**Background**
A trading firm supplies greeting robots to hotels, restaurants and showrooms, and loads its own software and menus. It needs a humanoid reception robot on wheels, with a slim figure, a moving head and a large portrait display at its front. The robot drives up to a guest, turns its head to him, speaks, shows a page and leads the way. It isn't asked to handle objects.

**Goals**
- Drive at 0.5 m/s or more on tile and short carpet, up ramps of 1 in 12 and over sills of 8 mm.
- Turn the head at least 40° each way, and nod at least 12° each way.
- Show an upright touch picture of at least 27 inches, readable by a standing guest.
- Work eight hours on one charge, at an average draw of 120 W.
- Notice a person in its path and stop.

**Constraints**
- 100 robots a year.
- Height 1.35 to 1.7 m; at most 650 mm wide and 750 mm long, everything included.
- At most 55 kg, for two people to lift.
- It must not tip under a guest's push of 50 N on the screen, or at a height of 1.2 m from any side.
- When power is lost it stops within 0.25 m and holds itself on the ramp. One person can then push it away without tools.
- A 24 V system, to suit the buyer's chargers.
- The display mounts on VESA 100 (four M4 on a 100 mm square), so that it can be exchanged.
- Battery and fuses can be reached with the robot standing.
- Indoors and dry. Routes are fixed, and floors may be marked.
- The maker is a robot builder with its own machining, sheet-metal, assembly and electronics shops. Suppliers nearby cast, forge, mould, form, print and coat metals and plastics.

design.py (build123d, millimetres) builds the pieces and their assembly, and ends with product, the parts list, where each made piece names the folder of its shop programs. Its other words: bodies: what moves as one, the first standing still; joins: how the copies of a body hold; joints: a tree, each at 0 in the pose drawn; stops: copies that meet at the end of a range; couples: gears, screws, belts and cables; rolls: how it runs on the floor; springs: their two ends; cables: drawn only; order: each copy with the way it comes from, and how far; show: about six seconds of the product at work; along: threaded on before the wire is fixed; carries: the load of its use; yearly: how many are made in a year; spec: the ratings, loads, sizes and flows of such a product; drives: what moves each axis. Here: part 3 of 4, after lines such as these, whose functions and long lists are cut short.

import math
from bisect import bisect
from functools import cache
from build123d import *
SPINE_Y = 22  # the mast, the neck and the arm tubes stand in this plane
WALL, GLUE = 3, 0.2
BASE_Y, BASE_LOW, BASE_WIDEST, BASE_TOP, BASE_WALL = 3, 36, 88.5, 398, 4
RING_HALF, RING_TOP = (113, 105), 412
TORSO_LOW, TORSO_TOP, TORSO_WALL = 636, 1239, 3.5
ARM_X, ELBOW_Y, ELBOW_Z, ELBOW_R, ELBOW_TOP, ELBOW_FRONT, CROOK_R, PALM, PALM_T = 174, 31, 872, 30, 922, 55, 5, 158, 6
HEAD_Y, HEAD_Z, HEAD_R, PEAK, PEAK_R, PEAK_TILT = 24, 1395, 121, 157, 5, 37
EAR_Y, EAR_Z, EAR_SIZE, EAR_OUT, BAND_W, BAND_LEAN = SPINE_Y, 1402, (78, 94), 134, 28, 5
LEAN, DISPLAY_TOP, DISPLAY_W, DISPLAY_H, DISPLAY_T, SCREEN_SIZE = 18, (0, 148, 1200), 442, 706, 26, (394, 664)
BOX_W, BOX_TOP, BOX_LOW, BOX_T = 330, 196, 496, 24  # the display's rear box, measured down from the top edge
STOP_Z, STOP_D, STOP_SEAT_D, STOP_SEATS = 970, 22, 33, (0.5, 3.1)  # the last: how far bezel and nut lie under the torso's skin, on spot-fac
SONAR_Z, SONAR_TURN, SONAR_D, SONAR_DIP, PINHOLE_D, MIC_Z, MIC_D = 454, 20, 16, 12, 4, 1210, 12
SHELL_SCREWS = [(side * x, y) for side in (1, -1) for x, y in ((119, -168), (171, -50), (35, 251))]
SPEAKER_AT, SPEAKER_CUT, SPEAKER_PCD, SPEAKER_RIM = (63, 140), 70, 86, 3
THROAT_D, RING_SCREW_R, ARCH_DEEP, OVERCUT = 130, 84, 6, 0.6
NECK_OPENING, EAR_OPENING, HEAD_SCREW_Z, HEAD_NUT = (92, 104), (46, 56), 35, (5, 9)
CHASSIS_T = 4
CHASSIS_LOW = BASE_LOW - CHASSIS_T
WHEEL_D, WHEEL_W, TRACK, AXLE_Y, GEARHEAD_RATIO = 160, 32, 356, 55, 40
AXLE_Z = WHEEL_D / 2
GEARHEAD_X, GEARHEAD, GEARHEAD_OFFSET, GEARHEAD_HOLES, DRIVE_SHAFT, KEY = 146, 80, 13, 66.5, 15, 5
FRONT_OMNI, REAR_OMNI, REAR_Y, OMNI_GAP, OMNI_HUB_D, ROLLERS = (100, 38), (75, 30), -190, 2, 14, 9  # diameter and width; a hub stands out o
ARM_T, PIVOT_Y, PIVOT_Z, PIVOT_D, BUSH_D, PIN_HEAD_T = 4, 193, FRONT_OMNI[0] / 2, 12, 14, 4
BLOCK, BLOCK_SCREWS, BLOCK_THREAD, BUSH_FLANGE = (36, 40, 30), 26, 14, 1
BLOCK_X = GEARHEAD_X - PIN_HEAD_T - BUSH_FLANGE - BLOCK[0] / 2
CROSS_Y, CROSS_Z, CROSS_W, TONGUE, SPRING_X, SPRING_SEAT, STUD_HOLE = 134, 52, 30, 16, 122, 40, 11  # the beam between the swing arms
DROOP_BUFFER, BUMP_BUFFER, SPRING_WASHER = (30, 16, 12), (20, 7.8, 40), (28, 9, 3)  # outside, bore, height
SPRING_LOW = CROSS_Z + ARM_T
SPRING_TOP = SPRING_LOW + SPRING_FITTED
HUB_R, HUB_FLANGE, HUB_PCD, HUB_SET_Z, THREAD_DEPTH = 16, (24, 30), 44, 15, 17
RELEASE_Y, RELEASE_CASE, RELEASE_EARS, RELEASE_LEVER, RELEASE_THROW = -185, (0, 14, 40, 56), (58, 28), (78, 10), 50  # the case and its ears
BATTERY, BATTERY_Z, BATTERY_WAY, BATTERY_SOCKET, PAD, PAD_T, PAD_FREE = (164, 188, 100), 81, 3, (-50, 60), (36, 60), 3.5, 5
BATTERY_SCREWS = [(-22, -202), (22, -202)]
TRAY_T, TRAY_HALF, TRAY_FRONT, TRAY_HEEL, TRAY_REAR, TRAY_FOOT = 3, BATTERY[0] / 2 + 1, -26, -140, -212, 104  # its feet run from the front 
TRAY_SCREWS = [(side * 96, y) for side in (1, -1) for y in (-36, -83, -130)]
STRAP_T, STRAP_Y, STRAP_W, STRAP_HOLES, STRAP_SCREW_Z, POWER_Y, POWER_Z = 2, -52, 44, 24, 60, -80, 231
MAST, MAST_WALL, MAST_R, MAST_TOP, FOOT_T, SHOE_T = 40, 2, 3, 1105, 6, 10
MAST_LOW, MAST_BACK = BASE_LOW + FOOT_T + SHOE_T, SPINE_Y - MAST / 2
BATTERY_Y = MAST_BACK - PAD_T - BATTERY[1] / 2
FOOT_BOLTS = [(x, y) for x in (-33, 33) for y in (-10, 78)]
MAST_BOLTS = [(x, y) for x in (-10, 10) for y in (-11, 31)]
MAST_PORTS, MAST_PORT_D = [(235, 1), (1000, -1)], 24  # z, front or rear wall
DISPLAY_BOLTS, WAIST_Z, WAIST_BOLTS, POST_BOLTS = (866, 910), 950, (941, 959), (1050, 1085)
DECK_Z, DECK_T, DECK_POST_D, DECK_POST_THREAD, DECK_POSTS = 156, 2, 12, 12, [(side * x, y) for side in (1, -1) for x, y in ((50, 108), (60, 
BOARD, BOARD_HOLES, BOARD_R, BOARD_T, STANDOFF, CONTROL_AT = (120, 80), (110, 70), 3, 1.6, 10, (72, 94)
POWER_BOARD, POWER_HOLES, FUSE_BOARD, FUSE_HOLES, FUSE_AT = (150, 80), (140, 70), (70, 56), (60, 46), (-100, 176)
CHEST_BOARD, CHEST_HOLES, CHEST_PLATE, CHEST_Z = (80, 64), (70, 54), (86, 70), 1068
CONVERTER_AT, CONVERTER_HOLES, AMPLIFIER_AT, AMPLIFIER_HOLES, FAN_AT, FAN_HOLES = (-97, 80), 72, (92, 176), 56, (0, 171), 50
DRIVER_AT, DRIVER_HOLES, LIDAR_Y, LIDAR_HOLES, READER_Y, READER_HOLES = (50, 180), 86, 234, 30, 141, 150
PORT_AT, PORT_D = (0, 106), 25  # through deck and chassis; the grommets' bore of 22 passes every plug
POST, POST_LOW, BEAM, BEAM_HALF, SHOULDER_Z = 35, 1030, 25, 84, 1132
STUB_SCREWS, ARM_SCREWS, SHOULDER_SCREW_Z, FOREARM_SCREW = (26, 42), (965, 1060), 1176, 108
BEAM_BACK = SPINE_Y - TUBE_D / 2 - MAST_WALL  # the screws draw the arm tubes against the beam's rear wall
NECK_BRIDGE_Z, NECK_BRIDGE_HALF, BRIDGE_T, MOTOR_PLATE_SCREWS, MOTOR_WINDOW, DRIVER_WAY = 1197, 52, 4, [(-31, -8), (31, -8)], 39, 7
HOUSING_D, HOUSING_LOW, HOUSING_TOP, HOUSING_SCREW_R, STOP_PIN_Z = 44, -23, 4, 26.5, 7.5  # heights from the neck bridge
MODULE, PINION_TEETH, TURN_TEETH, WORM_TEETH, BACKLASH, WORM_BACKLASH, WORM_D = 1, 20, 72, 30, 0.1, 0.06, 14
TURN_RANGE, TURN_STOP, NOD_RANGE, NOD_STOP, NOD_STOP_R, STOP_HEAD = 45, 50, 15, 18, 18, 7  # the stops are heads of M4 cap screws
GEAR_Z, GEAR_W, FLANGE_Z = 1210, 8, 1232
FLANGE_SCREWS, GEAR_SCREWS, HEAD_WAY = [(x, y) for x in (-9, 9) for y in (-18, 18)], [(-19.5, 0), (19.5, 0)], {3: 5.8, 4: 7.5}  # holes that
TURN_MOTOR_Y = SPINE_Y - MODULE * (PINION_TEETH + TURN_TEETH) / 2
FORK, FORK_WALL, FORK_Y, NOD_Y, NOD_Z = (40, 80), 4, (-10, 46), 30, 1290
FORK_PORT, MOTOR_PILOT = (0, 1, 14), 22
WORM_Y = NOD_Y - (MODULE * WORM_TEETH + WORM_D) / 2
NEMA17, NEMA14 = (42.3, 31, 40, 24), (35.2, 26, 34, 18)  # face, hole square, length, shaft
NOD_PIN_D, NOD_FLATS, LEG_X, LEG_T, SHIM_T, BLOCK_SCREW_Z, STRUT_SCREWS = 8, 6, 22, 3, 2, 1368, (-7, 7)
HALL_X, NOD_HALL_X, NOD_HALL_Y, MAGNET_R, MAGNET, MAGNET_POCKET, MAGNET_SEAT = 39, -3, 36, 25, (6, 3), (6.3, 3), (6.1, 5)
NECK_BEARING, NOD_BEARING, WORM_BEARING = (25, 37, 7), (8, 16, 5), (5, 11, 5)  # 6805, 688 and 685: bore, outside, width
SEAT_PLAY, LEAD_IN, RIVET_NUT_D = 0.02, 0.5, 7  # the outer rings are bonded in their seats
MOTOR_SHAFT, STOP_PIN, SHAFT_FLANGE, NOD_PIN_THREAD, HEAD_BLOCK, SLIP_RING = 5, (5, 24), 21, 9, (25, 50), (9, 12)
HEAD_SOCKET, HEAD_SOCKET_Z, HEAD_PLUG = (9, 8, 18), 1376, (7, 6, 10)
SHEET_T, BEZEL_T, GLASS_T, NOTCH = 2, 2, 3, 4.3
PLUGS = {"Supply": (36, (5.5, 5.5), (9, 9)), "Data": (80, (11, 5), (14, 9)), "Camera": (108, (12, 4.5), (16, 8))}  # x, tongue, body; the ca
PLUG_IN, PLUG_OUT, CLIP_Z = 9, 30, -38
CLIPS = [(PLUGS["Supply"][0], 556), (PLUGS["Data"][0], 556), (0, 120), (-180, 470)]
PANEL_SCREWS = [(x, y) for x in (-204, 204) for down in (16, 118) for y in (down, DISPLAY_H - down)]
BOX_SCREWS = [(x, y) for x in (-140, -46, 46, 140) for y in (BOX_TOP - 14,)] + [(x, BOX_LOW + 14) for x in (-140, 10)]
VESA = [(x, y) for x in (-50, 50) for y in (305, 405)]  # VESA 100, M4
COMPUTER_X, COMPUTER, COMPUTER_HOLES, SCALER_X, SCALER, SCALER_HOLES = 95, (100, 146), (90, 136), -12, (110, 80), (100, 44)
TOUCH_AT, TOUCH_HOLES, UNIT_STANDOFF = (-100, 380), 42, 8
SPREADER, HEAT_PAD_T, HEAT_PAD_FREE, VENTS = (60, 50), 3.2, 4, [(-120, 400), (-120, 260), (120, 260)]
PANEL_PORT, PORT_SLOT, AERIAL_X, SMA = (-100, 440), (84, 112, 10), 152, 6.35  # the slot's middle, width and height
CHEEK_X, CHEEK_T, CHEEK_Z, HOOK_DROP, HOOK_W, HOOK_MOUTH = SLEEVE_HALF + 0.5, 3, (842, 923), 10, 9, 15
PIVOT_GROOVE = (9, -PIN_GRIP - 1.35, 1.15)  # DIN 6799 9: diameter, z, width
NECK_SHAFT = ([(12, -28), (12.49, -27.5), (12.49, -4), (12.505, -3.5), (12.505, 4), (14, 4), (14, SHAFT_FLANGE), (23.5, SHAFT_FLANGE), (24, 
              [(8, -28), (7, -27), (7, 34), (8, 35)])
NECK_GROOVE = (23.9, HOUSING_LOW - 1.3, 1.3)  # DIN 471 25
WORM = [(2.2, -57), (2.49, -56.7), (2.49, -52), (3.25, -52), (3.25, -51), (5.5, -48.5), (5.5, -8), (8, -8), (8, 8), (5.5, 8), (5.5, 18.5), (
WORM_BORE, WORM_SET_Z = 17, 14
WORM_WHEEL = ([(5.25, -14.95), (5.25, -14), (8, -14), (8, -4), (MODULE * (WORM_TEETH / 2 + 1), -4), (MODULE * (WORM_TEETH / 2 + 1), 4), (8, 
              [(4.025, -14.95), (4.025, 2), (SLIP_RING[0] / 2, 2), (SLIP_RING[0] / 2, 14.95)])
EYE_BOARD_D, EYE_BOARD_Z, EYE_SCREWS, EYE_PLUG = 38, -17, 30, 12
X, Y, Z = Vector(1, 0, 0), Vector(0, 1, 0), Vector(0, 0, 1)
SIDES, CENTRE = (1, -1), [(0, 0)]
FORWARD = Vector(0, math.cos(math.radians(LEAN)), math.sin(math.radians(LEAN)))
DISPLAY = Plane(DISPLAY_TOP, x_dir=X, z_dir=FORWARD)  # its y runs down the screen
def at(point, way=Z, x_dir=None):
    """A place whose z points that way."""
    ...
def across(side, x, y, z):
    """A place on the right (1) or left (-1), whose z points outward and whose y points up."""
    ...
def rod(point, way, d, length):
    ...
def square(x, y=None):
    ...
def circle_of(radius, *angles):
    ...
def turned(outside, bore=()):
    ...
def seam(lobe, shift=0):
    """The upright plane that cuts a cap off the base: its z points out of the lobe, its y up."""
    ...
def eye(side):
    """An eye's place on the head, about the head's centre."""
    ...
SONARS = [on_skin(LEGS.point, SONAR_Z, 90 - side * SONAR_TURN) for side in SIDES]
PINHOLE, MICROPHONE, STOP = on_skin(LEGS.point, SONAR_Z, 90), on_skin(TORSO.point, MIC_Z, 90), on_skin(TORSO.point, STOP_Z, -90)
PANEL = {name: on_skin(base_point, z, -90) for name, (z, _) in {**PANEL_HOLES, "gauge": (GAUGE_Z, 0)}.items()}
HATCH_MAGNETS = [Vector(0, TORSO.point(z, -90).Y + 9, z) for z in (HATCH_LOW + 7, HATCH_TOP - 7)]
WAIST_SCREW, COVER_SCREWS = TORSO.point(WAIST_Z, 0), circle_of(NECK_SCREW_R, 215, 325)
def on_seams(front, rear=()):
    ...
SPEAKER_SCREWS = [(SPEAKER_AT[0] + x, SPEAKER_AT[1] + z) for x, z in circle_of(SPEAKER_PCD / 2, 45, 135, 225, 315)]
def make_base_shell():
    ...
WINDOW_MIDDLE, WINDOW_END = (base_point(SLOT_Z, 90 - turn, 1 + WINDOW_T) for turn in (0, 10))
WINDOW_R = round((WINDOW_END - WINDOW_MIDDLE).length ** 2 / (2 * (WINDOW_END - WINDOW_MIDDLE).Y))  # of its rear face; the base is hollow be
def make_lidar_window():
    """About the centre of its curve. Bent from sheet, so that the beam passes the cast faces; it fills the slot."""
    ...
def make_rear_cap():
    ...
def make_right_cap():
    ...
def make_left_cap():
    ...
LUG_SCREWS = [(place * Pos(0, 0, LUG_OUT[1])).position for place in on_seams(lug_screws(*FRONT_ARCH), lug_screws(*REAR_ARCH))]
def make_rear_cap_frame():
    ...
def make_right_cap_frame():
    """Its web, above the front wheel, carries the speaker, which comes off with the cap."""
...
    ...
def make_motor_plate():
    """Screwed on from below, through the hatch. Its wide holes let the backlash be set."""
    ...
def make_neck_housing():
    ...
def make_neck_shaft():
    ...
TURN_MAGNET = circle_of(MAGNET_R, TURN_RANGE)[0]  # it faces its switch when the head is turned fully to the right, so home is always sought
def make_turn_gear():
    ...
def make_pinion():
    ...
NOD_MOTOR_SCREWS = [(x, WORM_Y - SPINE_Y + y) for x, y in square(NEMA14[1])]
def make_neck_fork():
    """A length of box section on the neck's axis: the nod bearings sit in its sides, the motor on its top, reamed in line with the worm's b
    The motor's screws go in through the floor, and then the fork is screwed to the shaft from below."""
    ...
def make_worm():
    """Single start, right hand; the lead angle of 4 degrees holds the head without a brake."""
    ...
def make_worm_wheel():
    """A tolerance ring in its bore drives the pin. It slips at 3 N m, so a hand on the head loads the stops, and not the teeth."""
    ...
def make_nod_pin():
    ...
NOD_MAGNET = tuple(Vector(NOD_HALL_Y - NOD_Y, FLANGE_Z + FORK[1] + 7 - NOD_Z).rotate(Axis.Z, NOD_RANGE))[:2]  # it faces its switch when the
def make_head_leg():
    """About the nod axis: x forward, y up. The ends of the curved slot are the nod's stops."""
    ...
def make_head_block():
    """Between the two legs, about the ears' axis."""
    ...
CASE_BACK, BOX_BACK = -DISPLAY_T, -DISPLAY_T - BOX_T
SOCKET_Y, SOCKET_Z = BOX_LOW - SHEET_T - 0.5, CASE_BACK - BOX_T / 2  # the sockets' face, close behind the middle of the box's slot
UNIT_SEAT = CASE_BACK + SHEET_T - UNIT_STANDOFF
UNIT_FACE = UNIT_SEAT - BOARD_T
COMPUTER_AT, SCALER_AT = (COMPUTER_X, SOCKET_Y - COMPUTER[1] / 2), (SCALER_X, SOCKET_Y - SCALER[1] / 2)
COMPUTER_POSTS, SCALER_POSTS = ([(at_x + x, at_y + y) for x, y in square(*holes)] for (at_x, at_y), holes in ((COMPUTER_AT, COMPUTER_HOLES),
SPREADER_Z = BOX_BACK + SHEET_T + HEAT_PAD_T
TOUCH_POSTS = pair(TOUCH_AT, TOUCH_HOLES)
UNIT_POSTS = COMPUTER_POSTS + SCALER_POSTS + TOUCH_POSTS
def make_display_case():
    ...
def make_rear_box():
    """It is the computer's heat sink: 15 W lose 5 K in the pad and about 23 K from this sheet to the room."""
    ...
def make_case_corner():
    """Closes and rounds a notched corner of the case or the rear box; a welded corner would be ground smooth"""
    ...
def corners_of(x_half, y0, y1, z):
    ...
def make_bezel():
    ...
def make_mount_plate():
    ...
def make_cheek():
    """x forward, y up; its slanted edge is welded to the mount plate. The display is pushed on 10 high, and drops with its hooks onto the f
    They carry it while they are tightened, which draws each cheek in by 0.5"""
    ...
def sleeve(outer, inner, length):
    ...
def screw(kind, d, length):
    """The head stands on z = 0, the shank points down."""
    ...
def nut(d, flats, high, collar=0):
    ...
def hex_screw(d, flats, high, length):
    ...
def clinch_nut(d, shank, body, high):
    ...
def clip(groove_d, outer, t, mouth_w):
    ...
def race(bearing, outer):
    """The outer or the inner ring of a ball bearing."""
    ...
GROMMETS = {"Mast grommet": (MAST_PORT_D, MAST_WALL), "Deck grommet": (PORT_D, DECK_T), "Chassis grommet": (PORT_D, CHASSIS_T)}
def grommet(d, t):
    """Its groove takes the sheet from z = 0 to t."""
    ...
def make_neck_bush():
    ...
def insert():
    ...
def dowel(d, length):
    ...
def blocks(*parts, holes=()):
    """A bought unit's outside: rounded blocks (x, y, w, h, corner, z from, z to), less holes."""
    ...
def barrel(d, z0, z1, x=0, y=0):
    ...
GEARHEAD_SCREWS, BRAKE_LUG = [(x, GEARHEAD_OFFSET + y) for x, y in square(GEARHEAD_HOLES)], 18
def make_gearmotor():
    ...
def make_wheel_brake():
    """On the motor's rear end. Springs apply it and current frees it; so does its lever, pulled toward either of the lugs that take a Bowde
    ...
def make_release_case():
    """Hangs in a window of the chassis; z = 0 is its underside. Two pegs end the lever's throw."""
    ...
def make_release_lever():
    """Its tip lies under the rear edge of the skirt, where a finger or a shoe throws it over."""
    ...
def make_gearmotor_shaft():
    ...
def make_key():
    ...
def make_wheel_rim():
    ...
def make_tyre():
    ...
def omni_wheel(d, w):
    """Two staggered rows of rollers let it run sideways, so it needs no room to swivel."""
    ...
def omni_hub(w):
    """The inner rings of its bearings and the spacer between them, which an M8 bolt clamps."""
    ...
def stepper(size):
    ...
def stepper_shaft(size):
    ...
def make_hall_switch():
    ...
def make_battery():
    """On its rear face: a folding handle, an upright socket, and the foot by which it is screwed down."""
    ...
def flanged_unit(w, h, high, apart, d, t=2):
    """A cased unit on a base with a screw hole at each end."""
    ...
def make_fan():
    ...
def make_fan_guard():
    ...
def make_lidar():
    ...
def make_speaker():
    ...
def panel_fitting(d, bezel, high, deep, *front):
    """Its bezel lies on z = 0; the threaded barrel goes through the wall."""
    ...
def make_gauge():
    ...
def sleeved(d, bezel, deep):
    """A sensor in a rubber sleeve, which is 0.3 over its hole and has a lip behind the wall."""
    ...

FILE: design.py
def make_sonar():
    """Its sleeve is a wedge, which turns the beam down, under the display's lower edge."""
    with BuildPart() as sonar:
        add([sleeved(SONAR_D, 4, 16), rod((0, 0, 0), Z, SONAR_D + 4, 7)])
        split(bisect_by=Plane((0, 0, 3.5), z_dir=Z.rotate(Axis.X, SONAR_DIP)), keep=Keep.BOTTOM)
    return sonar.part


def make_camera():
    return blocks((0, -6, 34, 12, 4, -DISPLAY_T - 3, 9), (0, 4, 34, 28, 4, 0, 9), (0, 2, 34, 24, 4, -DISPLAY_T - 3, -DISPLAY_T), holes=[rod((0, 2, 8), Z, 8, 2)])


def make_cable_clip():
    high = CASE_BACK - CLIP_Z
    return blocks((0, 0, 19, 19, 2, 0, 2), (0, 0, 9, 8, 1, 2, high + 4.5), holes=[rod((0, -5, high), Y, 5, 10)])


def make_panel():
    back = CASE_BACK + SHEET_T
    return blocks((0, DISPLAY_H / 2, DISPLAY_W - 14, DISPLAY_H - 14, 1, back + 4, -BEZEL_T - GLASS_T), *(barrel(12, back, back + 4, x, y) for x, y in PANEL_SCREWS), holes=[rod((x, y, back), Z, 4, 9) for x, y in PANEL_SCREWS])


def plug_place(name):
    return at((PLUGS[name][0], SOCKET_Y, SOCKET_Z), Y)


def tongue(name, more=0):
    w, h = (size + more for size in PLUGS[name][1])
    return 0, 0, w, h, w / 2 if w == h else 0.5, -PLUG_IN, 0


def make_plug(name):
    """Its socket's springs grip the tongue, which is drawn a little over"""
    w, h = PLUGS[name][2]
    return blocks(tongue(name, 0.04), (0, 0, w, h, w / 2 if w == h else 2, 0, PLUG_OUT))


def make_head_socket():
    """On the head block: the eyes' lead parts here once the head is lifted."""
    return blocks((0, 0, *HEAD_SOCKET[:2], 1, 0, HEAD_SOCKET[2]), holes=blocks((0, 0, 6, 5, 0.5, HEAD_SOCKET[2] - PLUG_IN, HEAD_SOCKET[2])).solids())


def make_head_plug():
    return blocks((0, 0, 6.04, 5.04, 0.5, -PLUG_IN, 0), (0, 0, *HEAD_PLUG[:2], 1, 0, HEAD_PLUG[2]))


def display_unit(centre, size, posts, high, sockets=(), row=None, tallest=None):
    """A board on the case's standoffs, with its tallest part and a row of sockets (x, width) along its lower edge."""
    parts = [(*centre, *size, 2, UNIT_FACE, UNIT_SEAT), (*centre, *(tallest or (size[0] / 2, size[1] / 3)), 1, UNIT_FACE - high, UNIT_FACE)]
    parts += [(row[0], SOCKET_Y - 7, row[1], 14, 0.5, 2 * SOCKET_Z - UNIT_FACE, UNIT_FACE)] if row else []
    return blocks(*parts, holes=[*(rod((x, y, UNIT_SEAT), -Z, 3.2, BOARD_T) for x, y in posts), *(plug_place(name) * blocks(tongue(name)).solid() for name in sockets)])


def make_computer():
    return display_unit(COMPUTER_AT, COMPUTER, COMPUTER_POSTS, UNIT_FACE - SPREADER_Z, ("Data", "Camera"), (COMPUTER_X, 76), SPREADER)


def make_heat_pad():
    """On the computer's heat spreader; the rear box squeezes it by 20%."""
    return blocks((*COMPUTER_AT, *SPREADER, 1, SPREADER_Z - HEAT_PAD_FREE, SPREADER_Z))


def make_panel_driver():
    return display_unit(SCALER_AT, SCALER, SCALER_POSTS, 9, ["Supply"], (PLUGS["Supply"][0], 10))


def make_touch_controller():
    return display_unit(TOUCH_AT, (50, 24), TOUCH_POSTS, 3)


# ---------------------------------------------------------------- Places

def put(piece, places):
    return [place * piece for place in places]


def lying(points, z, way=Z):
    return [at((x, y, z), way) for x, y in points]


def on_display(points, z, way=Z):
    return [DISPLAY.location * place for place in lying(points, z, way)]


def both_sides(x, y, z, turn=Location()):
    return [across(side, x, y, z) * turn for side in SIDES]


FLIP = Rot(180, 0, 0)
AXLES = both_sides(GEARHEAD_X, AXLE_Y, AXLE_Z)
PIVOTS = both_sides(GEARHEAD_X, PIVOT_Y, PIVOT_Z)
FRONT_AXLES, REAR_AXLES = both_sides(FRONT_X, PIVOT_Y, PIVOT_Z), both_sides(REAR_X, REAR_Y, REAR_Z)
RELEASE_AT, HEAD_SOCKET_AT = Pos(0, RELEASE_Y, CHASSIS_LOW - 2), Pos(0, EAR_Y + (HEAD_BLOCK[0] + HEAD_SOCKET[1]) / 2, HEAD_SOCKET_Z)
DECK_TOP, BOARD_Z = DECK_Z + DECK_T, DECK_Z + STANDOFF
CHEST_BACK = Plane((0, MAST_BACK, CHEST_Z), x_dir=X, z_dir=-Y).location
POWER_FEET, CHEST_FEET = ([back * Pos(x, y) for x, y in square(*holes)] for back, holes in ((POWER_BACK, POWER_HOLES), (CHEST_BACK, CHEST_HOLES)))
POWER_AT, CHEST_AT, ON_BOARD = POWER_BACK * Pos(0, 0, STANDOFF), CHEST_BACK * Pos(0, 0, STANDOFF), Pos(0, 0, STANDOFF + BOARD_T)
NECK, FORK_AT, HEAD = Pos(0, SPINE_Y, NECK_BRIDGE_Z), Pos(0, SPINE_Y, FLANGE_Z), Pos(0, HEAD_Y, HEAD_Z)
GEAR_AT, TURN_MOTOR, NOD_MOTOR = Pos(0, SPINE_Y, GEAR_Z), Pos(0, TURN_MOTOR_Y, NECK_BRIDGE_Z - 2 * BRIDGE_T), at((0, WORM_Y, FLANGE_Z + FORK[1]), -Z)
PINION_AT = Pos(0, TURN_MOTOR_Y, GEAR_Z - 1) * Rot(0, 0, -90 + 180 / PINION_TEETH)
WORM_AT, NOD_AXIS = Pos(0, WORM_Y, NOD_Z), across(1, 0, NOD_Y, NOD_Z)
LEGS_AT = [across(1, x, NOD_Y, NOD_Z) for x in (LEG_X, -LEG_OUT)]
EYES = [HEAD * eye(side) for side in SIDES]
FOREARMS = [at((side * ARM_X, ELBOW_Y, ELBOW_Z), FORWARD, X) for side in SIDES]
PANEL_GRIP = {"key": (0.1, 3.2), "socket": (0.2, 3.48)}  # how far bezel and nut lie under the crown of the cap
FITTINGS = {name: PANEL[name] * Pos(0, 0, -grip[0]) for name, grip in PANEL_GRIP.items()}
PANEL_NUTS = {name: PANEL[name] * Pos(0, 0, -grip[1]) * FLIP for name, grip in PANEL_GRIP.items()}
STOP_AT, STOP_NUT_AT = STOP * Pos(0, 0, -STOP_SEATS[0]), STOP * Pos(0, 0, -STOP_SEATS[1]) * FLIP
CHEEK_OUT, SPEAKERS = CHEEK_X + CHEEK_T, [place * Pos(0, 0, -SPEAKER_RIM) for place in on_seams([SPEAKER_AT])]


def lands(face, buffer, z):
    """How far the drive wheels swing up until the cross beam's face meets the rear rim of a buffer at that height."""
    reach, up = PIVOT_Y - CROSS_Y + buffer[0] / 2, z - PIVOT_Z
    return round(math.degrees(math.atan2(up, reach) - math.asin((face - PIVOT_Z) / math.hypot(reach, up))), 1)


# The body stands on four wheels that are fixed in the ends of the lobes; the drive wheels hang between them on springs, and follow a step of 10 or the foot and crest of a ramp of 1 in 12.
# 49.7 kg at y 61, z 439 put 218 N on the front wheels, 159 on the drive wheels and 111 on the rear ones. The step takes 129 N, a grip of 0.63; the motors give 150 N, and 225 at peak.
# No wheel lifts under 75 N square to the top of the screen. Pushed at a height of 1200, the body leans on its springs from 37 N, and goes over at about 57 N sideways and 45 N forward:
# the lobes leave the wheels no more room.
DROOP, BUMP = lands(CROSS_Z, DROOP_BUFFER, BASE_LOW + DROOP_BUFFER[2]), lands(SPRING_LOW, BUMP_BUFFER, SPRING_TOP - BUMP_BUFFER[2])

if __name__ == "__main__":
    assembly = Compound(children=[
        Pos(0, 0, CHASSIS_LOW) * make_chassis_plate(),  # Chassis plate-1
        Pos(0, 0, BASE_LOW) * make_mast_foot(),  # Mast foot-1
        Pos(0, SPINE_Y, MAST_LOW) * make_mast(),  # Mast-1
        Pos(0, 0, MAST_LOW - SHOE_T) * make_mast_shoe(),  # Mast shoe-1
        *put(make_mast_sleeve(), [across(1, 0, SPINE_Y, z) for z in DISPLAY_BOLTS]),  # Mast sleeve
        *put(screw("ISO4762", 8, 20), lying(MAST_BOLTS, CHASSIS_LOW, -Z)),  # Mast bolt
        *put(screw("ISO4762", 8, 20), lying(FOOT_BOLTS, BASE_LOW + FOOT_T)),  # Foot bolt
        *put(nut(8, 13, 6.8, 2.4), lying(FOOT_BOLTS, CHASSIS_LOW, -Z)),  # Foot nut

        *put(make_pivot_block(), [Pos(side * BLOCK_X, PIVOT_Y, BASE_LOW) * Rot(0, 0, 90 - 90 * side) for side in SIDES]),  # Pivot block
        *put(screw("ISO4762", 6, 16), lying(BLOCK_HOLES, CHASSIS_LOW, -Z)),  # Chassis screw
        *put(turned([(BUSH_D / 2 - 0.3, -12), (BUSH_D / 2 + 0.03, -11.5), (BUSH_D / 2 + 0.03, 0), (10, 0), (10, 0.95)], [(6.02, -12), (6.02, 0.95)]), [at((side * BLOCK_X + end * BLOCK[0] / 2, PIVOT_Y, PIVOT_Z), end * X) for side in SIDES for end in (side, -side)]),  # Pivot bush
        *put(make_pivot_pin(), PIVOTS),  # Pivot pin
        *put(clip(9, 18.5, 1.1, 7.6), [pivot * Pos(0, 0, PIVOT_GROOVE[1] + 0.03) for pivot in PIVOTS]),  # Pivot clip
        *put(make_swing_arm(), [across(1, x, PIVOT_Y, PIVOT_Z) for x in (GEARHEAD_X, -GEARHEAD_X - ARM_T)]),  # Swing arm
        Pos(0, CROSS_Y, CROSS_Z) * make_cross_beam(),  # Cross beam-1

        *put(omni_wheel(*FRONT_OMNI), FRONT_AXLES),  # Front wheel
        *put(omni_hub(FRONT_OMNI[1]), FRONT_AXLES),  # Front wheel hub
        *put(screw("ISO7380", 8, 60), [axle * Pos(0, 0, FRONT_OMNI[1] / 2 + OMNI_GAP) for axle in FRONT_AXLES]),  # Pivot screw
        *put(hex_screw(8, 13, 5.3, 110), lying(STUDS, CHASSIS_LOW, -Z)),  # Spring stud
        *put(nut(8, 13, 6.8), lying(STUDS, BASE_LOW)),  # Stud nut
        *put(sleeve(*DROOP_BUFFER), lying(STUDS, BASE_LOW)),  # Droop buffer
        *put(make_drive_spring(), lying(STUDS, SPRING_LOW)),  # Drive spring
        *put(sleeve(*BUMP_BUFFER), lying(STUDS, SPRING_TOP - BUMP_BUFFER[2])),  # Bump buffer
        *put(sleeve(*SPRING_WASHER), lying(STUDS, SPRING_TOP)),  # Spring washer
        *put(nut(8, 13, 6.8, 2.4), lying(STUDS, SPRING_TOP + SPRING_WASHER[2])),  # Spring nut
        *put(make_gearmotor(), AXLES),  # Gearmotor
        *put(make_wheel_brake(), AXLES),  # Wheel brake
        *put(make_gearmotor_shaft(), AXLES),  # Gearmotor shaft
        *put(screw("ISO7380", 6, 16), [axle * Pos(x, y, ARM_T) for axle in AXLES for x, y in GEARHEAD_SCREWS]),  # Gearhead screw
        *put(make_key(), AXLES),  # Key
        *put(make_wheel_hub(), AXLES),  # Wheel hub
        *put(screw("ISO4026", 5, 6), [axle * at((DRIVE_SHAFT / 2 + 8, 0, HUB_SET_Z), X) for axle in AXLES]),  # Hub set screw
        *put(make_wheel_rim(), AXLES),  # Wheel rim
        *put(make_tyre(), AXLES),  # Tyre
        *put(screw("ISO4762", 5, 10), [axle * Pos(x, y, 34) for axle in AXLES for x, y in HUB_SCREWS]),  # Wheel screw

        make_battery_tray(),  # Battery tray-1
        *put(screw("ISO7380", 4, 8), lying(TRAY_SCREWS, BASE_LOW + TRAY_T)),  # Tray screw
        *put(clinch_nut(5, 6.4, 8.7, 2), lying(BATTERY_SCREWS, BATTERY_Z - TRAY_T, -Z)),  # Tray nut
        *put(omni_wheel(*REAR_OMNI), REAR_AXLES),  # Rear wheel
        *put(omni_hub(REAR_OMNI[1]), REAR_AXLES),  # Rear wheel hub
        *put(screw("ISO7380", 8, 50), both_sides(TRAY_HALF, REAR_Y, REAR_Z)),  # Rear wheel bolt
        *put(nut(8, 13, 6.8, 2.4), both_sides(REAR_NUT_X, REAR_Y, REAR_Z, FLIP)),  # Rear wheel nut
        at((0, MAST_BACK, BATTERY_Z + BATTERY[2] / 2), -Y) * make_battery_pad(),  # Battery pad-1
        Pos(0, BATTERY_Y, BATTERY_Z) * make_battery(),  # Battery-1
        *put(screw("ISO4762", 5, 8), lying(BATTERY_SCREWS, BATTERY_Z + 2)),  # Battery screw
        make_battery_strap(),  # Battery strap-1
        *put(screw("ISO7380", 4, 6), [across(side, TRAY_HALF + STRAP_T, y, STRAP_SCREW_Z) for side in SIDES for y in STRAP_SCREWS]),  # Strap screw
        RELEASE_AT * make_release_case(),  # Release case-1
        RELEASE_AT * Rot(0, 0, -RELEASE_THROW / 2) * make_release_lever(),  # Release lever-1
        *put(screw("ISO7380", 4, 6), lying(RELEASE_SCREWS, CHASSIS_LOW - 2, -Z)),  # Release screw
        *put(flanged_unit(74, 54, 28, DRIVER_HOLES, 4.5), lying(pair((0, DRIVER_AT[1]), 2 * DRIVER_AT[0]), BASE_LOW)),  # Motor driver
        at((0, READER_Y, CHASSIS_LOW), -Z) * flanged_unit(138, 22, 14, READER_HOLES, 4.5),  # Strip reader-1
        *put(screw("ISO7380", 4, 6), lying(DRIVER_SCREWS, BASE_LOW + 2) + lying(READER_SCREWS, CHASSIS_LOW - 2, -Z)),  # Driver screw
        Pos(0, LIDAR_Y, BASE_LOW) * make_lidar_stand(),  # Lidar stand-1
        *put(screw("TAPPING", 4.2, 13), lying(STAND_SCREWS, CHASSIS_LOW, -Z)),  # Stand screw
        Pos(0, LIDAR_Y, LIDAR_Z) * make_lidar(),  # Lidar-1
        *put(screw("TAPPING", 2.9, 9.5), lying([(x, LIDAR_Y + y) for x, y in square(LIDAR_HOLES)[::3]], LIDAR_Z + 3)),  # Lidar screw
        *put(make_deck_post(), lying(DECK_POSTS, BASE_LOW)),  # Deck post
        *put(screw("ISO7380", 5, 12), lying(DECK_POSTS, CHASSIS_LOW, -Z) + lying(DECK_POSTS, DECK_TOP)),  # Post screw
        Pos(0, 0, DECK_Z) * make_deck(),  # Deck-1
        *put(sleeve(4.2, 3, STANDOFF), lying(BOARD_POSTS, DECK_Z) + POWER_FEET + CHEST_FEET),  # Board standoff
        *put(clinch_nut(3, 4.2, 6.3, 1.5), lying(UNIT_SCREWS + FAN_SCREWS, DECK_Z, -Z)),  # Deck nut
        POWER_AT * make_power_board(),  # Power board-1
        Pos(*CONTROL_AT, BOARD_Z) * make_control_board(),  # Control board-1
        Pos(*FUSE_AT, BOARD_Z) * make_fuse_board(),  # Fuse board-1
        Pos(*CONVERTER_AT, DECK_TOP) * flanged_unit(62, 50, 26, CONVERTER_HOLES, 3.4),  # Converter-1
        Pos(*AMPLIFIER_AT, DECK_TOP) * flanged_unit(46, 44, 18, AMPLIFIER_HOLES, 3.4),  # Amplifier-1
        *put(screw("ISO7380", 3, 6), lying(BOARD_POSTS, BOARD_Z + BOARD_T) + lying(UNIT_SCREWS, DECK_TOP + 2)),  # Deck screw
        *put(screw("ISO7380", 3, 6), [foot * ON_BOARD for foot in POWER_FEET + CHEST_FEET]),  # Board screw
        Pos(*FAN_AT, DECK_TOP) * make_fan(),  # Fan-1
        Pos(*FAN_AT, DECK_TOP + 15) * make_fan_guard(),  # Fan guard-1
        *put(screw("ISO7380", 3, 20), lying(FAN_SCREWS, DECK_TOP + 16.5)),  # Fan screw
        *put(grommet(*GROMMETS["Mast grommet"]), [at((0, SPINE_Y + side * MAST / 2, z), -side * Y) for z, side in MAST_PORTS]),  # Mast grommet
        Pos(*PORT_AT, DECK_Z) * grommet(*GROMMETS["Deck grommet"]),  # Deck grommet-1
        Pos(*PORT_AT, CHASSIS_LOW) * grommet(*GROMMETS["Chassis grommet"]),  # Chassis grommet-1

        make_base_shell(),  # Base shell-1
        *put(sleeve(RIVET_NUT_D, 5, 11), lying(SHELL_SCREWS, BASE_LOW) + [at((0, MAST_BACK + y, z), Y) for y, heights in ((0, WAIST_BOLTS), (MAST_WALL, POST_BOLTS)) for z in heights]),  # Rivet nut
        *put(screw("ISO7380", 5, 16), lying(SHELL_SCREWS, CHASSIS_LOW, -Z)),  # Shell screw
        Pos(WINDOW_MIDDLE + Y * WINDOW_R) * make_lidar_window(),  # Lidar window-1
        *put(make_speaker(), SPEAKERS),  # Speaker
        *put(screw("TAPPING", 3.5, 13), [place * Pos(0, 0, -SPEAKER_RIM) * FLIP for place in on_seams(SPEAKER_SCREWS)]),  # Speaker screw
        seam(0).location * make_rear_cap(),  # Rear cap-1
        seam(1).location * make_right_cap(),  # Right cap-1
        seam(2).location * make_left_cap(),  # Left cap-1
        seam(0).location * make_rear_cap_frame(),  # Rear cap frame-1
        seam(1).location * make_right_cap_frame(),  # Right cap frame-1
        seam(2).location * make_left_cap_frame(),  # Left cap frame-1
        *put(insert(), [at(point, -Z) for point in LUG_SCREWS]),  # Cap insert
        *put(hex_screw(4, 7, 2.8, 10), [at(point - Z * CHASSIS_T, -Z) for point in LUG_SCREWS]),  # Cap screw
        PANEL["gauge"] * make_gauge(),  # Gauge-1
        PANEL["gauge"] * blocks((0, 0, 36, 14, 1, 1, 2.2)),  # Gauge window-1
        STOP_AT * panel_fitting(22, 32, 3, 38),  # Stop button-1
        STOP_AT * blocks(barrel(21, 3, 7)),  # Stop button cap-1
        FITTINGS["key"] * panel_fitting(12, 16, 2, 26, (0, 0, 2, 5, 0.5, 2, 7), (0, 0, 2, 15, 0.5, 7, 18)),  # Key switch-1
        FITTINGS["socket"] * panel_fitting(16, 21, 2, 20, barrel(17, 2, 7)),  # Charging socket-1
        STOP_NUT_AT * nut(22, 26, 4),  # Stop button nut-1
        PANEL_NUTS["key"] * nut(12, 15, 3),  # Key switch nut-1
        PANEL_NUTS["socket"] * nut(16, 19, 3),  # Charging socket nut-1
        Pos(0, 0, BASE_TOP) * make_ring(),  # Ring-1
        make_leg_column(),  # Leg column-1
        *put(screw("TAPPING", 4.2, 16), [at((x, BASE_Y + y, z), way) for z, way, first in ((BASE_TOP - BASE_WALL, -Z, 0), (RING_TOP + WALL, Z, 45)) for x, y in circle_of(RING_SCREW_R, *range(first, 360, 90))]),  # Ring screw
        *put(make_sonar(), SONARS),  # Sonar

        make_waist_bar(),  # Waist bar-1
        *put(insert(), both_sides(WAIST_SCREW.X - TORSO_WALL - 0.5, WAIST_SCREW.Y, WAIST_Z)),  # Waist insert
        *put(screw("ISO4762", 5, 20), [at((0, MAST_BACK - 10, z), -Y) for z in WAIST_BOLTS]),  # Waist bolt
        make_torso(),  # Torso-1
        *put(screw("ISO10642", 4, 10), both_sides(WAIST_SCREW.X, WAIST_SCREW.Y, WAIST_Z)),  # Waist screw
        MICROPHONE * sleeved(MIC_D, 3, 10),  # Microphone-1
        make_hatch_frame(),  # Hatch frame-1
        make_hatch(),  # Hatch-1
        *put(sleeve(MAGNET[0], 0, MAGNET[1]), [at(point, way) for way in (Y, -Y) for point in HATCH_MAGNETS] + [LEGS_AT[1] * Pos(*NOD_MAGNET, 0)]),  # Magnet
        make_right_flank(),  # Right flank-1
        make_left_flank(),  # Left flank-1
        Pos(0, SPINE_Y, TORSO_TOP) * make_neck_cover(),  # Neck cover-1
        *put(screw("TAPPING", 2.9, 9.5), [at((x, SPINE_Y + y, TORSO_TOP - TORSO_WALL), -Z) for x, y in COVER_SCREWS]),  # Cover screw

        Pos(0, MAST_BACK + MAST_WALL + POST / 2, POST_LOW) * make_shoulder_post(),  # Shoulder post-1
        Pos(0, BEAM_BACK + BEAM / 2, SHOULDER_Z) * make_shoulder_beam(),  # Shoulder beam-1
        NECK * make_neck_bridge(),  # Neck bridge-1
        CHEST_BACK * make_chest_plate(),  # Chest plate-1
        *put(screw("ISO4762", 5, 14), [at((0, MAST_BACK - DECK_T, z), -Y) for z in POST_BOLTS]),  # Post bolt
        CHEST_AT * make_chest_board(),  # Chest board-1
        NECK * make_neck_housing(),  # Neck housing-1
        *put(screw("ISO4762", 4, 8), [NECK * Pos(x, y, HOUSING_TOP) for x, y in HOUSING_SCREWS]),  # Housing screw
        NECK * at((0, NECK_SHAFT[1][1][0], STOP_PIN_Z), Y) * dowel(*STOP_PIN),  # Stop pin-1
        *put(race(NECK_BEARING, True), [NECK * Pos(0, 0, z) for z in (HOUSING_TOP - 7, HOUSING_LOW)]),  # Neck bearing outer
        *put(race(NECK_BEARING, False), [NECK * Pos(0, 0, z) for z in (HOUSING_TOP - 7, HOUSING_LOW)]),  # Neck bearing inner
        NECK * make_neck_shaft(),  # Neck shaft-1
        NECK * Pos(0, 0, HOUSING_LOW - 1.25) * clip(NECK_GROOVE[0], 28.6, 1.2, 3),  # Neck circlip-1
        GEAR_AT * make_turn_gear(),  # Turn gear-1
        GEAR_AT * Pos(*TURN_MAGNET, GEAR_W - MAGNET_SEAT[1]) * sleeve(MAGNET[0], 0, MAGNET_SEAT[1]),  # Gear magnet-1
        *put(screw("ISO7380", 4, 14), [GEAR_AT * Pos(x, y, 0) * FLIP for x, y in GEAR_SCREWS]),  # Gear screw
        TURN_MOTOR * stepper(NEMA17),  # Turn motor-1
        Pos(0, 0, TURN_MOTOR.position.Z - GEAR_Z + 1) * PINION_AT * stepper_shaft(NEMA17),  # Turn motor shaft-1
        TURN_MOTOR * make_motor_plate(),  # Motor plate-1
        *put(screw("ISO7380", 4, 8), [TURN_MOTOR * Pos(x, y) * FLIP for x, y in MOTOR_PLATE_SCREWS]),  # Motor plate screw
        *put(screw("ISO7380", 3, 8), [TURN_MOTOR * Pos(x, y, BRIDGE_T) for x, y in square(NEMA17[1])]),  # Turn motor screw
        PINION_AT * make_pinion(),  # Pinion-1
        PINION_AT * at((8, 0, -4), X) * screw("ISO4026", 3, 6),  # Pinion set screw-1
        *put(make_hall_switch(), [NECK * Pos(HALL_X, 0, 0), FORK_AT * Pos(NOD_HALL_X, NOD_HALL_Y - SPINE_Y, FORK[1])]),  # Hall switch
        *put(screw("ISO7380", 3, 10), [NECK * Pos(HALL_X, 0, 6), FORK_AT * Pos(NOD_HALL_X, NOD_HALL_Y - SPINE_Y, FORK[1] + 6)]),  # Hall screw
        FORK_AT * make_neck_fork(),  # Neck fork-1
        *put(screw("ISO4762", 4, 20), [NECK * Pos(x, y, SHAFT_FLANGE) * FLIP for x, y in FLANGE_SCREWS]),  # Fork screw
        FORK_AT * Pos(*FORK_PORT[:2], 0) * make_neck_bush(),  # Neck bush-1
        *put(race(NOD_BEARING, True), both_sides(FORK[0] / 2 - NOD_BEARING[2], NOD_Y, NOD_Z)),  # Nod bearing outer
        *put(race(NOD_BEARING, False), both_sides(FORK[0] / 2 - NOD_BEARING[2], NOD_Y, NOD_Z)),  # Nod bearing inner
        WORM_AT * Pos(0, 0, WORM[0][0][1]) * race(WORM_BEARING, True),  # Worm bearing outer-1
        WORM_AT * Pos(0, 0, WORM[0][0][1]) * race(WORM_BEARING, False),  # Worm bearing inner-1
        WORM_AT * make_worm(),  # Worm-1
        WORM_AT * at((0, -6, WORM_SET_Z), -Y) * screw("ISO4026", 3, 4),  # Worm set screw-1
        NOD_MOTOR * stepper(NEMA14),  # Nod motor-1
        NOD_MOTOR * Rot(0, 0, 90) * stepper_shaft(NEMA14),  # Nod motor shaft-1
        *put(screw("ISO4762", 3, 8), [FORK_AT * Pos(x, y, FORK[1] - FORK_WALL) * FLIP for x, y in NOD_MOTOR_SCREWS]),  # Nod motor screw
        NOD_AXIS * make_worm_wheel(),  # Worm wheel-1
        NOD_AXIS * Pos(0, 0, WORM_WHEEL[1][1][1]) * sleeve(SLIP_RING[0] + 0.03, NOD_PIN_D - 0.02, SLIP_RING[1]),  # Tolerance ring-1
        NOD_AXIS * make_nod_pin(),  # Nod pin-1
        *put(sleeve(STOP_HEAD, 4.2, 2), both_sides(FORK[0] / 2, NOD_Y, NOD_Z - NOD_STOP_R)),  # Stop spacer
        *put(screw("ISO4762", 4, 6), both_sides(FORK[0] / 2 + 2, NOD_Y, NOD_Z - NOD_STOP_R)),  # Stop screw
        *put(make_head_leg(), LEGS_AT),  # Head leg
        *put(sleeve(12, 3.2, 1), both_sides(LEG_OUT, NOD_Y, NOD_Z)),  # Leg washer
        *put(screw("ISO7380", 3, 8), both_sides(LEG_OUT + 1, NOD_Y, NOD_Z)),  # Leg screw
        Pos(0, EAR_Y, EAR_Z) * make_head_block(),  # Head block-1
        *put(screw("ISO7380", 4, 12), both_sides(LEG_OUT, EAR_Y, BLOCK_SCREW_Z)),  # Block screw
        HEAD_SOCKET_AT * make_head_socket(),  # Head socket-1
        HEAD_SOCKET_AT * Pos(0, 0, HEAD_SOCKET[2]) * make_head_plug(),  # Head plug-1

        HEAD * make_head(),  # Head-1
        HEAD * make_right_strut(),  # Right strut-1
        HEAD * make_left_strut(),  # Left strut-1
        *put(make_strut_shim(), both_sides(LEG_OUT, EAR_Y, EAR_Z)),  # Strut shim
        *put(screw("ISO4762", 4, 20), [across(side, STRUT_FOOT + 4, EAR_Y + y, EAR_Z) for side in SIDES for y in STRUT_SCREWS]),  # Strut screw
        *put(sleeve(HEAD_NUT[0], 3, HEAD_NUT[1]), [HEAD * place * FLIP for place in HEAD_NUTS]),  # Head nut
        *put(screw("ISO7380", 3, 10), [HEAD * place * Pos(0, 0, WALL) for place in HEAD_NUTS]),  # Head screw
        HEAD * make_right_ear(),  # Right ear-1
        HEAD * make_left_ear(),  # Left ear-1
        HEAD * make_headband(),  # Headband-1
        *put(make_eye_socket(), EYES),  # Eye socket
        *put(make_eye_lens(), EYES),  # Eye lens
        *put(make_eye_board(), [place * Pos(0, 0, EYE_BOARD_Z) for place in EYES]),  # Eye board
        *put(screw("TAPPING", 2.2, 6.5), [place * Pos(x, 0, EYE_BOARD_Z) * FLIP for place in EYES for x, _ in pair((0, 0), EYE_SCREWS)]),  # Eye screw

        make_right_arm_tube(),  # Right arm tube-1
        make_left_arm_tube(),  # Left arm tube-1
        *put(sleeve(RIVET_NUT_D, 5, 11), [at((side * x, BEAM_BACK + MAST_WALL, SHOULDER_Z), Y) for side in SIDES for x in STUB_SCREWS]),  # Stub nut
        *put(screw("ISO4762", 5, 12), [at((side * x, BEAM_BACK, SHOULDER_Z), -Y) for side in SIDES for x in STUB_SCREWS]),  # Stub screw
        make_right_inner_arm(),  # Right inner arm-1
        make_right_outer_arm(),  # Right outer arm-1
        make_left_inner_arm(),  # Left inner arm-1
        make_left_outer_arm(),  # Left outer arm-1
        *put(screw("TAPPING", 4.2, 38), [across(side, ARM_X - 14, SPINE_Y, z) * FLIP for side in SIDES for z in ARM_SCREWS]),  # Arm screw
        *put(screw("TAPPING", 4.2, 16), both_sides(ARM_X - 4, SPINE_Y, SHOULDER_SCREW_Z, FLIP)),  # Shoulder screw
        *put(make_elbow_right_half(), lying(pair((0, ELBOW_Y), 2 * ARM_X), ELBOW_Z)),  # Elbow right half
        *put(make_elbow_left_half(), lying(pair((0, ELBOW_Y), 2 * ARM_X), ELBOW_Z)),  # Elbow left half
        *put(make_forearm(), FOREARMS),  # Forearm
        *put(screw("TAPPING", 4.2, 13), [arm * at((0, 18, FOREARM_SCREW), Y) for arm in FOREARMS]),  # Forearm screw
        *put(make_palm_pad(), [arm * Pos(0, 0, PALM) for arm in FOREARMS]),  # Palm pad

        DISPLAY.location * make_display_case(),  # Display case-1
        *put(clinch_nut(4, 5.4, 7.9, 2), on_display(BOX_SCREWS, CASE_BACK + SHEET_T) + on_display(VESA, BOX_BACK + SHEET_T)),  # Display nut
        *put(sleeve(4.2, 3, UNIT_STANDOFF), on_display(UNIT_POSTS, CASE_BACK + SHEET_T, -Z)),  # Computer standoff
        DISPLAY.location * make_panel(),  # Panel-1
        DISPLAY.location * blocks((0, DISPLAY_H / 2, DISPLAY_W - 8, DISPLAY_H - 8, 2, -BEZEL_T - GLASS_T, -BEZEL_T)),  # Touch glass-1
        DISPLAY.location * make_bezel(),  # Bezel-1
        *put(screw("ISO7380", 4, 8), on_display(PANEL_SCREWS, CASE_BACK, -Z)),  # Panel screw
        DISPLAY.location * make_computer(),  # Computer-1
        DISPLAY.location * make_heat_pad(),  # Heat pad-1
        DISPLAY.location * make_panel_driver(),  # Panel driver-1
        DISPLAY.location * make_touch_controller(),  # Touch controller-1
        *put(screw("ISO7380", 3, 6), on_display(UNIT_POSTS, UNIT_FACE, -Z)),  # Computer screw
        DISPLAY.location * make_rear_box(),  # Rear box-1
        *put(screw("ISO7380", 4, 6), on_display(BOX_SCREWS, CASE_BACK - SHEET_T, -Z)),  # Box screw
        DISPLAY.location * Pos(0, 0, BOX_BACK) * make_mount_plate(),  # Mount plate-1
        *put(make_cheek(), [across(1, x, 0, 0) for x in (CHEEK_X, -CHEEK_OUT)]),  # Cheek
        *put(screw("ISO7380", 4, 8), on_display(VESA, BOX_BACK - CHEEK_T, -Z)),  # Mount screw
        *put(screw("ISO4762", 8, 20), [across(side, CHEEK_OUT, SPINE_Y, z) for side in SIDES for z in DISPLAY_BOLTS]),  # Display bolt
        *put(make_case_corner(), corners_of(DISPLAY_W / 2, 0, DISPLAY_H, CASE_BACK) + corners_of(BOX_W / 2, BOX_TOP, BOX_LOW, BOX_BACK)),  # Case corner
        *put(make_cable_clip(), on_display(CLIPS, CASE_BACK, -Z)),  # Cable clip
        DISPLAY.location * make_camera(),  # Camera-1
        DISPLAY.location * plug_place("Supply") * make_plug("Supply"),  # Supply plug-1
        DISPLAY.location * plug_place("Data") * make_plug("Data"),  # Data plug-1
        DISPLAY.location * plug_place("Camera") * make_plug("Camera"),  # Camera plug-1
        DISPLAY.location * at((AERIAL_X, BOX_LOW, SOCKET_Z), Y) * blocks(barrel(SMA, -6, 0), barrel(9, 0, 88)),  # Aerial-1
        DISPLAY.location * at((AERIAL_X, BOX_LOW - SHEET_T, SOCKET_Z), -Y) * nut(SMA, 8, 2),  # Aerial nut-1
    ])


# ---------------------------------------------------------------- The product

WHITE, SILVER, BLACK = "#f4f4f6 paint", "#a3a39f paint", "#202022 paint"
STEEL, SHEET_ALU, ALU = "mild steel S235", "aluminium 5052-H32", "aluminium 6061-T6"

MADE = {
    ("PA6", WHITE): ["Base shell", "Leg column", "Head"],
    ("PA6", SILVER): ["Torso"],
    ("ABS", WHITE): ["Rear cap", "Right cap", "Left cap", "Right flank", "Left flank"],
    ("PA12", WHITE): ["Right inner arm", "Right outer arm", "Left inner arm", "Left outer arm", "Forearm", "Case corner"],
    ("PA12", SILVER): ["Ring", "Hatch", "Neck cover", "Elbow right half", "Elbow left half", "Right ear", "Left ear", "Headband"],
    ("PA12", "#e2dcee paint"): ["Eye socket"],
    ("PA12", "dark grey plastic"): ["Rear cap frame", "Right cap frame", "Left cap frame", "Hatch frame", "Waist bar", "Right strut", "Left strut", "Lidar stand"],
    ("acrylic", "#2a2fb0 plastic"): ["Eye lens"],
    ("acrylic", "black plastic"): ["Lidar window"],
    ("foam", "black rubber"): ["Battery pad", "Palm pad"],
    (STEEL, BLACK): ["Chassis plate", "Swing arm", "Cross beam", "Mast", "Mast foot", "Mast shoe", "Mast sleeve", "Shoulder post", "Shoulder beam", "Neck bridge", "Mount plate", "Cheek"],
    (STEEL, "zinc steel"): ["Battery tray", "Battery strap", "Motor plate", "Head leg", "Right arm tube", "Left arm tube"],
    ("steel C45", "blackened steel"): ["Pivot pin", "Neck shaft", "Pinion", "Nod pin"],
    ("steel C45", "steel"): ["Worm"],
    ("spring steel", "steel"): ["Drive spring"],
    ("phosphor bronze", "bronze"): ["Worm wheel"],
    ("acetal (POM)", "white plastic"): ["Turn gear"],
    (ALU, "aluminium"): ["Pivot block", "Wheel hub", "Deck post", "Neck housing", "Neck fork", "Head block"],
    (SHEET_ALU, "aluminium"): ["Deck", "Chest plate", "Strut shim"],
    (SHEET_ALU, WHITE): ["Display case", "Rear box"],
    (SHEET_ALU, BLACK): ["Bezel"],
    ("FR4", "green plastic"): ["Power board", "Fuse board", "Control board", "Chest board", "Eye board"],
}
STANDARD = {
    "ISO7380 M3x6": ["Deck screw", "Board screw", "Computer screw"], "ISO7380 M3x8": ["Turn motor screw", "Leg screw"], "ISO7380 M3x10": ["Hall screw", "Head screw"], "ISO7380 M3x20": ["Fan screw"],
    "ISO7380 M4x6": ["Driver screw", "Box screw", "Strap screw", "Release screw"], "ISO7380 M4x8": ["Panel screw", "Mount screw", "Tray screw", "Motor plate screw"], "ISO4017 M4x10": ["Cap screw"],
    "ISO7380 M4x12": ["Block screw"], "ISO7380 M4x14": ["Gear screw"], "ISO7380 M5x12": ["Post screw"], "ISO7380 M5x16": ["Shell screw"],
    "ISO7380 M6x16": ["Gearhead screw"], "ISO7380 M8x50": ["Rear wheel bolt"], "ISO7380 M8x60": ["Pivot screw"], "ISO4017 M8x110": ["Spring stud"],
    "ISO4762 M3x8": ["Nod motor screw"], "ISO4762 M4x6": ["Stop screw"], "ISO4762 M4x8": ["Housing screw"], "ISO4762 M4x20": ["Fork screw", "Strut screw"],
    "ISO4762 M5x8": ["Battery screw"], "ISO4762 M5x10": ["Wheel screw"], "ISO4762 M5x12": ["Stub screw"], "ISO4762 M5x14": ["Post bolt"], "ISO4762 M5x20": ["Waist bolt"],
    "ISO4762 M6x16": ["Chassis screw"], "ISO4762 M8x20": ["Foot bolt", "Mast bolt", "Display bolt"], "ISO10642 M4x10": ["Waist screw"],
    "ISO4026 M3x4": ["Worm set screw"], "ISO4026 M3x6": ["Pinion set screw"], "ISO4026 M5x6": ["Hub set screw"],
    "TAPPING 2.2x6.5": ["Eye screw"], "TAPPING 2.9x9.5": ["Lidar screw", "Cover screw"], "TAPPING 3.5x13": ["Speaker screw"],
    "TAPPING 4.2x13": ["Stand screw", "Forearm screw"], "TAPPING 4.2x16": ["Ring screw", "Shoulder screw"], "TAPPING 4.2x38": ["Arm screw"],
    "ISO7040 M8": ["Foot nut", "Spring nut", "Rear wheel nut"], "ISO4032 M8": ["Stud nut"], "CLINCH M3": ["Deck nut"], "CLINCH M4": ["Display nut"], "CLINCH M5": ["Tray nut"],
    "STANDOFF M3x8": ["Computer standoff"], "STANDOFF M3x10": ["Board standoff"], "INSERT M4x6": ["Waist insert", "Cap insert"], "DIN6799 9": ["Pivot clip"], "MAGNET 6x3": ["Magnet"], "MAGNET 6x5": ["Gear magnet"],
    "BEARING 6805": ["Neck bearing outer", "Neck bearing inner"], "BEARING 688": ["Nod bearing outer", "Nod bearing inner"], "BEARING 685": ["Worm bearing outer", "Worm bearing inner"],
}


def unit(name, material, finish, grams, threads=()):
    return {"bought": name, "material": material, "finish": finish, "grams": grams, **({"threads": list(threads)} if threads else {})}


def thread(d, pitch, points, z0, z1, male=False):
    return [{"male": male, "d": d, "pitch": pitch, "from": [x, y, z0], "to": [x, y, z1]} for x, y in points]


GEARMOTOR = f"brushless motor 24 V 60 W 3000 rpm with Hall sensors, spring-applied brake 0.25 N m 5 W with release lever, and {GEARHEAD_RATIO}:1 gearhead, 80 mm flange"
WHEEL = f"solid rubber wheel {WHEEL_D} x {WHEEL_W}, four bolts"
FRONT_WHEEL, REAR_WHEEL = (f"double omni wheel {d} x {w}, rubber rollers, ball bearings for an 8 mm bolt, {kg} kg" for (d, w), kg in ((FRONT_OMNI, 40), (REAR_OMNI, 25)))
RELEASE = "freewheel lever for two Bowden cables, with a detent at each end and a normally closed switch 24 V 3 A"
TURN_STEPPER, NOD_STEPPER = "stepper motor NEMA 17, 0.45 N m, 1.5 A", "stepper motor NEMA 14, 0.18 N m, 0.8 A"
STOP_BUTTON, GAUGE_UNIT = "latching stop button 22 mm, two normally closed contacts, 24 V 3 A", "battery gauge 24 V, snap-in"
UNITS = {
    "Gearmotor": unit(GEARMOTOR, "aluminium", "dark grey paint", 2130, thread(6, 1, GEARHEAD_SCREWS, 0, -16)),
    "Wheel brake": unit(GEARMOTOR, "steel", "black paint", 330),
    "Gearmotor shaft": unit(GEARMOTOR, "steel", "steel", 73),
    "Key": unit("parallel key DIN 6885 B 5 x 5 x 22", "steel", "steel", 4),
    "Wheel rim": unit(WHEEL, "aluminium", "aluminium", 270),
    "Tyre": unit(WHEEL, "rubber", "black rubber", 280),
    "Front wheel": unit(FRONT_WHEEL, "aluminium", "dark grey paint", 290),
    "Front wheel hub": unit(FRONT_WHEEL, "steel", "steel", 36),
    "Rear wheel": unit(REAR_WHEEL, "aluminium", "dark grey paint", 150),
    "Rear wheel hub": unit(REAR_WHEEL, "steel", "steel", 30),
    "Droop buffer": unit("self-adhesive rubber buffer ring 30 x 16 x 12, 70 Shore A", "rubber", "black rubber", 7),
    "Bump buffer": unit("rubber spring 20 x 40 for an 8 mm rod, 70 Shore A", "rubber", "black rubber", 13),
    "Spring washer": unit("large washer DIN 440, 9 x 28 x 3", "steel", "zinc steel", 13),
    "Release case": unit(RELEASE, "zinc", "zinc steel", 160),
    "Release lever": unit(RELEASE, "steel", "red paint", 50),
    "Pivot bush": unit("flanged plain bearing 12 x 14 x 12, polymer", "acetal (POM)", "dark grey plastic", 1),
    "Leg washer": unit("large washer 3.2 x 12 x 1", "steel", "zinc steel", 1),
    "Neck circlip": {**unit("circlip DIN 471 25", "spring steel", "blackened steel", 2), "flexible": True},
    **dict.fromkeys(("Rivet nut", "Stub nut"), unit("flush rivet nut M5 x 11", "steel", "zinc steel", 2, thread(5, 0.8, CENTRE, 0, 11))),
    "Head nut": unit("flush rivet nut M3 x 9", "steel", "zinc steel", 0.8, thread(3, 0.5, CENTRE, 0, HEAD_NUT[1])),
    "Stop pin": unit("hardened dowel ISO 8734 5 x 24", "steel", "steel", 3.7),
    "Stop spacer": unit("spacer 4.2 x 7 x 2", "steel", "zinc steel", 0.4),
    "Tolerance ring": unit("tolerance ring 8 x 9 x 12, slips at 3 N m", "spring steel", "steel", 0.5),
    "Cable clip": unit("self-adhesive cable clip for 5 mm", "PA6", "white plastic", 2),
    "Battery": unit("lithium battery pack 25.9 V 40 Ah in a steel case, with protection board (BMS), thermistor, handle and XT60 socket", "steel", "#24508c paint", 6300),
    "Motor driver": unit("brushless motor driver 24 V 8 A, for 18 to 36 V, with 3.3 V inputs for speed, direction and brake (low brakes) and open-collector pulses", "aluminium", "black paint", 180),
    "Strip reader": unit("magnetic guide strip sensor 24 V with RS-232", "ABS", "black plastic", 120),
    "Lidar": unit("lidar 5 V 1 W, 12 m", "ABS", "black plastic", 45),
    "Converter": unit("DC-DC converter 24 V to 12 V 10 A, for 18 to 36 V", "aluminium", "aluminium", 170),
    "Amplifier": unit("audio amplifier 12 V 2 x 10 W", "aluminium", "black paint", 50),
    "Fan": unit("fan 12 V 1 W, 60 x 15", "PBT-GF30", "black plastic", 35),
    "Speaker": unit("speaker 77 mm 4 ohm 10 W", "steel", "black paint", 210),
    "Gauge": unit(GAUGE_UNIT, "ABS", "black plastic", 18),
    "Gauge window": unit(GAUGE_UNIT, "PC", "#2f9a4c plastic", 1),
    "Stop button": unit(STOP_BUTTON, "PA6", "black plastic", 30, thread(22, 1, CENTRE, 0, -12, True)),
    "Stop button cap": unit(STOP_BUTTON, "stainless steel 304", "steel", 6),
    "Key switch": unit("key switch 12 mm, 24 V 1 A, with key", "zinc", "dark grey paint", 20, thread(12, 0.75, CENTRE, 0, -12, True)),
    "Charging socket": unit("charging socket GX16, 3 female contacts, 7 A, with dust cap", "zinc", "black plastic", 15, thread(16, 1, CENTRE, 0, -12, True)),
    "Stop button nut": unit("panel nut M22x1", "brass", "nickel", 6, thread(22, 1, CENTRE, 0, 4)),
    "Key switch nut": unit("panel nut M12x0.75", "brass", "nickel", 2, thread(12, 0.75, CENTRE, 0, 3)),
    "Charging socket nut": unit("panel nut M16x1", "brass", "nickel", 3, thread(16, 1, CENTRE, 0, 3)),
    "Sonar": unit("ultrasonic sensor 16 mm 5 V, beam 50 degrees high, range 0.35 to 3 m, in a slanted rubber sleeve", "rubber", "black rubber", 10),
    "Microphone": unit("microphone 12 mm in a rubber sleeve", "rubber", "black rubber", 3),
    "Hall switch": unit("Hall switch 5 V, 5 mT, flat", "ABS", "black plastic", 2),
    "Turn motor": unit(TURN_STEPPER, "steel", "black paint", 275, thread(3, 0.5, square(NEMA17[1]), 0, -6)),
    "Turn motor shaft": unit(TURN_STEPPER, "steel", "steel", 5),
    "Nod motor": unit(NOD_STEPPER, "steel", "black paint", 170, thread(3, 0.5, square(NEMA14[1]), 0, -6)),
    "Nod motor shaft": unit(NOD_STEPPER, "steel", "steel", 4),
    "Panel": unit("LCD module 30 inch with LED backlight, 12 V 40 W", "steel", "#4f8f9c plastic", 3300, thread(4, 0.7, PANEL_SCREWS, CASE_BACK + SHEET_T, CASE_BACK + SHEET_T + 9)),
    "Touch glass": unit("toughened touch glass 698 x 434 x 3", "glass", "clear", 2270),
    "Computer": unit("single-board computer 12 V 15 W with Wi-Fi, CAN and aluminium heat spreader", "FR4", "green plastic", 240),
    "Heat pad": unit("thermal gap pad 60 x 50 x 4, 3 W/m K", "silicone", "light grey rubber", 30),
    "Head socket": unit("latching 2-pole inline socket, 3 A, on an adhesive base", "PA6", "black plastic", 1.5),
    "Head plug": unit("latching 2-pole inline plug, 3 A", "PA6", "black plastic", 1),
    "Panel driver": unit("LCD driver board 12 V 6 A, with backlight driver, video input and a 12 V outlet", "FR4", "green plastic", 75),
    "Touch controller": unit("USB touch controller board 5 V", "FR4", "green plastic", 8),
    **{f"{name} plug": unit(kind, "PVC", "black plastic", 4) for name, kind in (("Supply", "moulded DC plug 5.5 x 2.5, 10 A"), ("Data", "moulded 8-pole data plug"), ("Camera", "moulded USB-A plug"))},
    "Camera": unit("clip-on USB camera 1280 x 720, 5 V", "ABS", "white plastic", 25),
    "Aerial": unit("Wi-Fi aerial 2.4 GHz", "ABS", "light grey plastic", 8, thread(SMA, 0.7, CENTRE, 0, -6, True)),
    "Aerial nut": unit("panel nut for an SMA socket", "brass", "brass", 0.4, thread(SMA, 0.7, CENTRE, 0, 2)),
    "Neck bush": unit(f"nylon cable bush for a {FORK_PORT[2]} mm hole", "PA6", "black plastic", 0.2),
    "Fan guard": unit("wire finger guard for a 60 mm fan", "steel", "chrome", 7),
    **{name: unit(f"rubber grommet for a {d} mm hole in {t} mm sheet", "rubber EPDM", "black rubber", round(d * (t + 6) / 180, 1)) for name, (d, t) in GROMMETS.items()},
}


def some(name, first, last=None):
    """The names of copies: 1 to first, or first to last."""
    return [f"{name}-{k}" for k in (range(first, last + 1) if last else range(1, first + 1))]


def of(k, *names):
    """The k-th set of copies of each name; (name, n) where a set has n of them."""
    counted = [(name, 1) if isinstance(name, str) else name for name in names]
    return [copy for name, n in counted for copy in some(name, (k - 1) * n + 1, k * n)]


def fit(copies, way, travel=40, **more):
    copies = [copies] if isinstance(copies, str) else copies
    return {"put": [c if c[0] == "@" or c[-1].isdigit() else c + "-1" for c in copies], **({"from": list(way), "travel": travel} if way else {}), **more}


def out_of(place):
    return Plane(place).z_dir


def group(name, steps, way, travel):
    return [{"group": name, "steps": steps}, fit("@" + name, way, travel)]


HANDS = [(1, 1, "Right"), (2, -1, "Left")]  # copy number, side, name
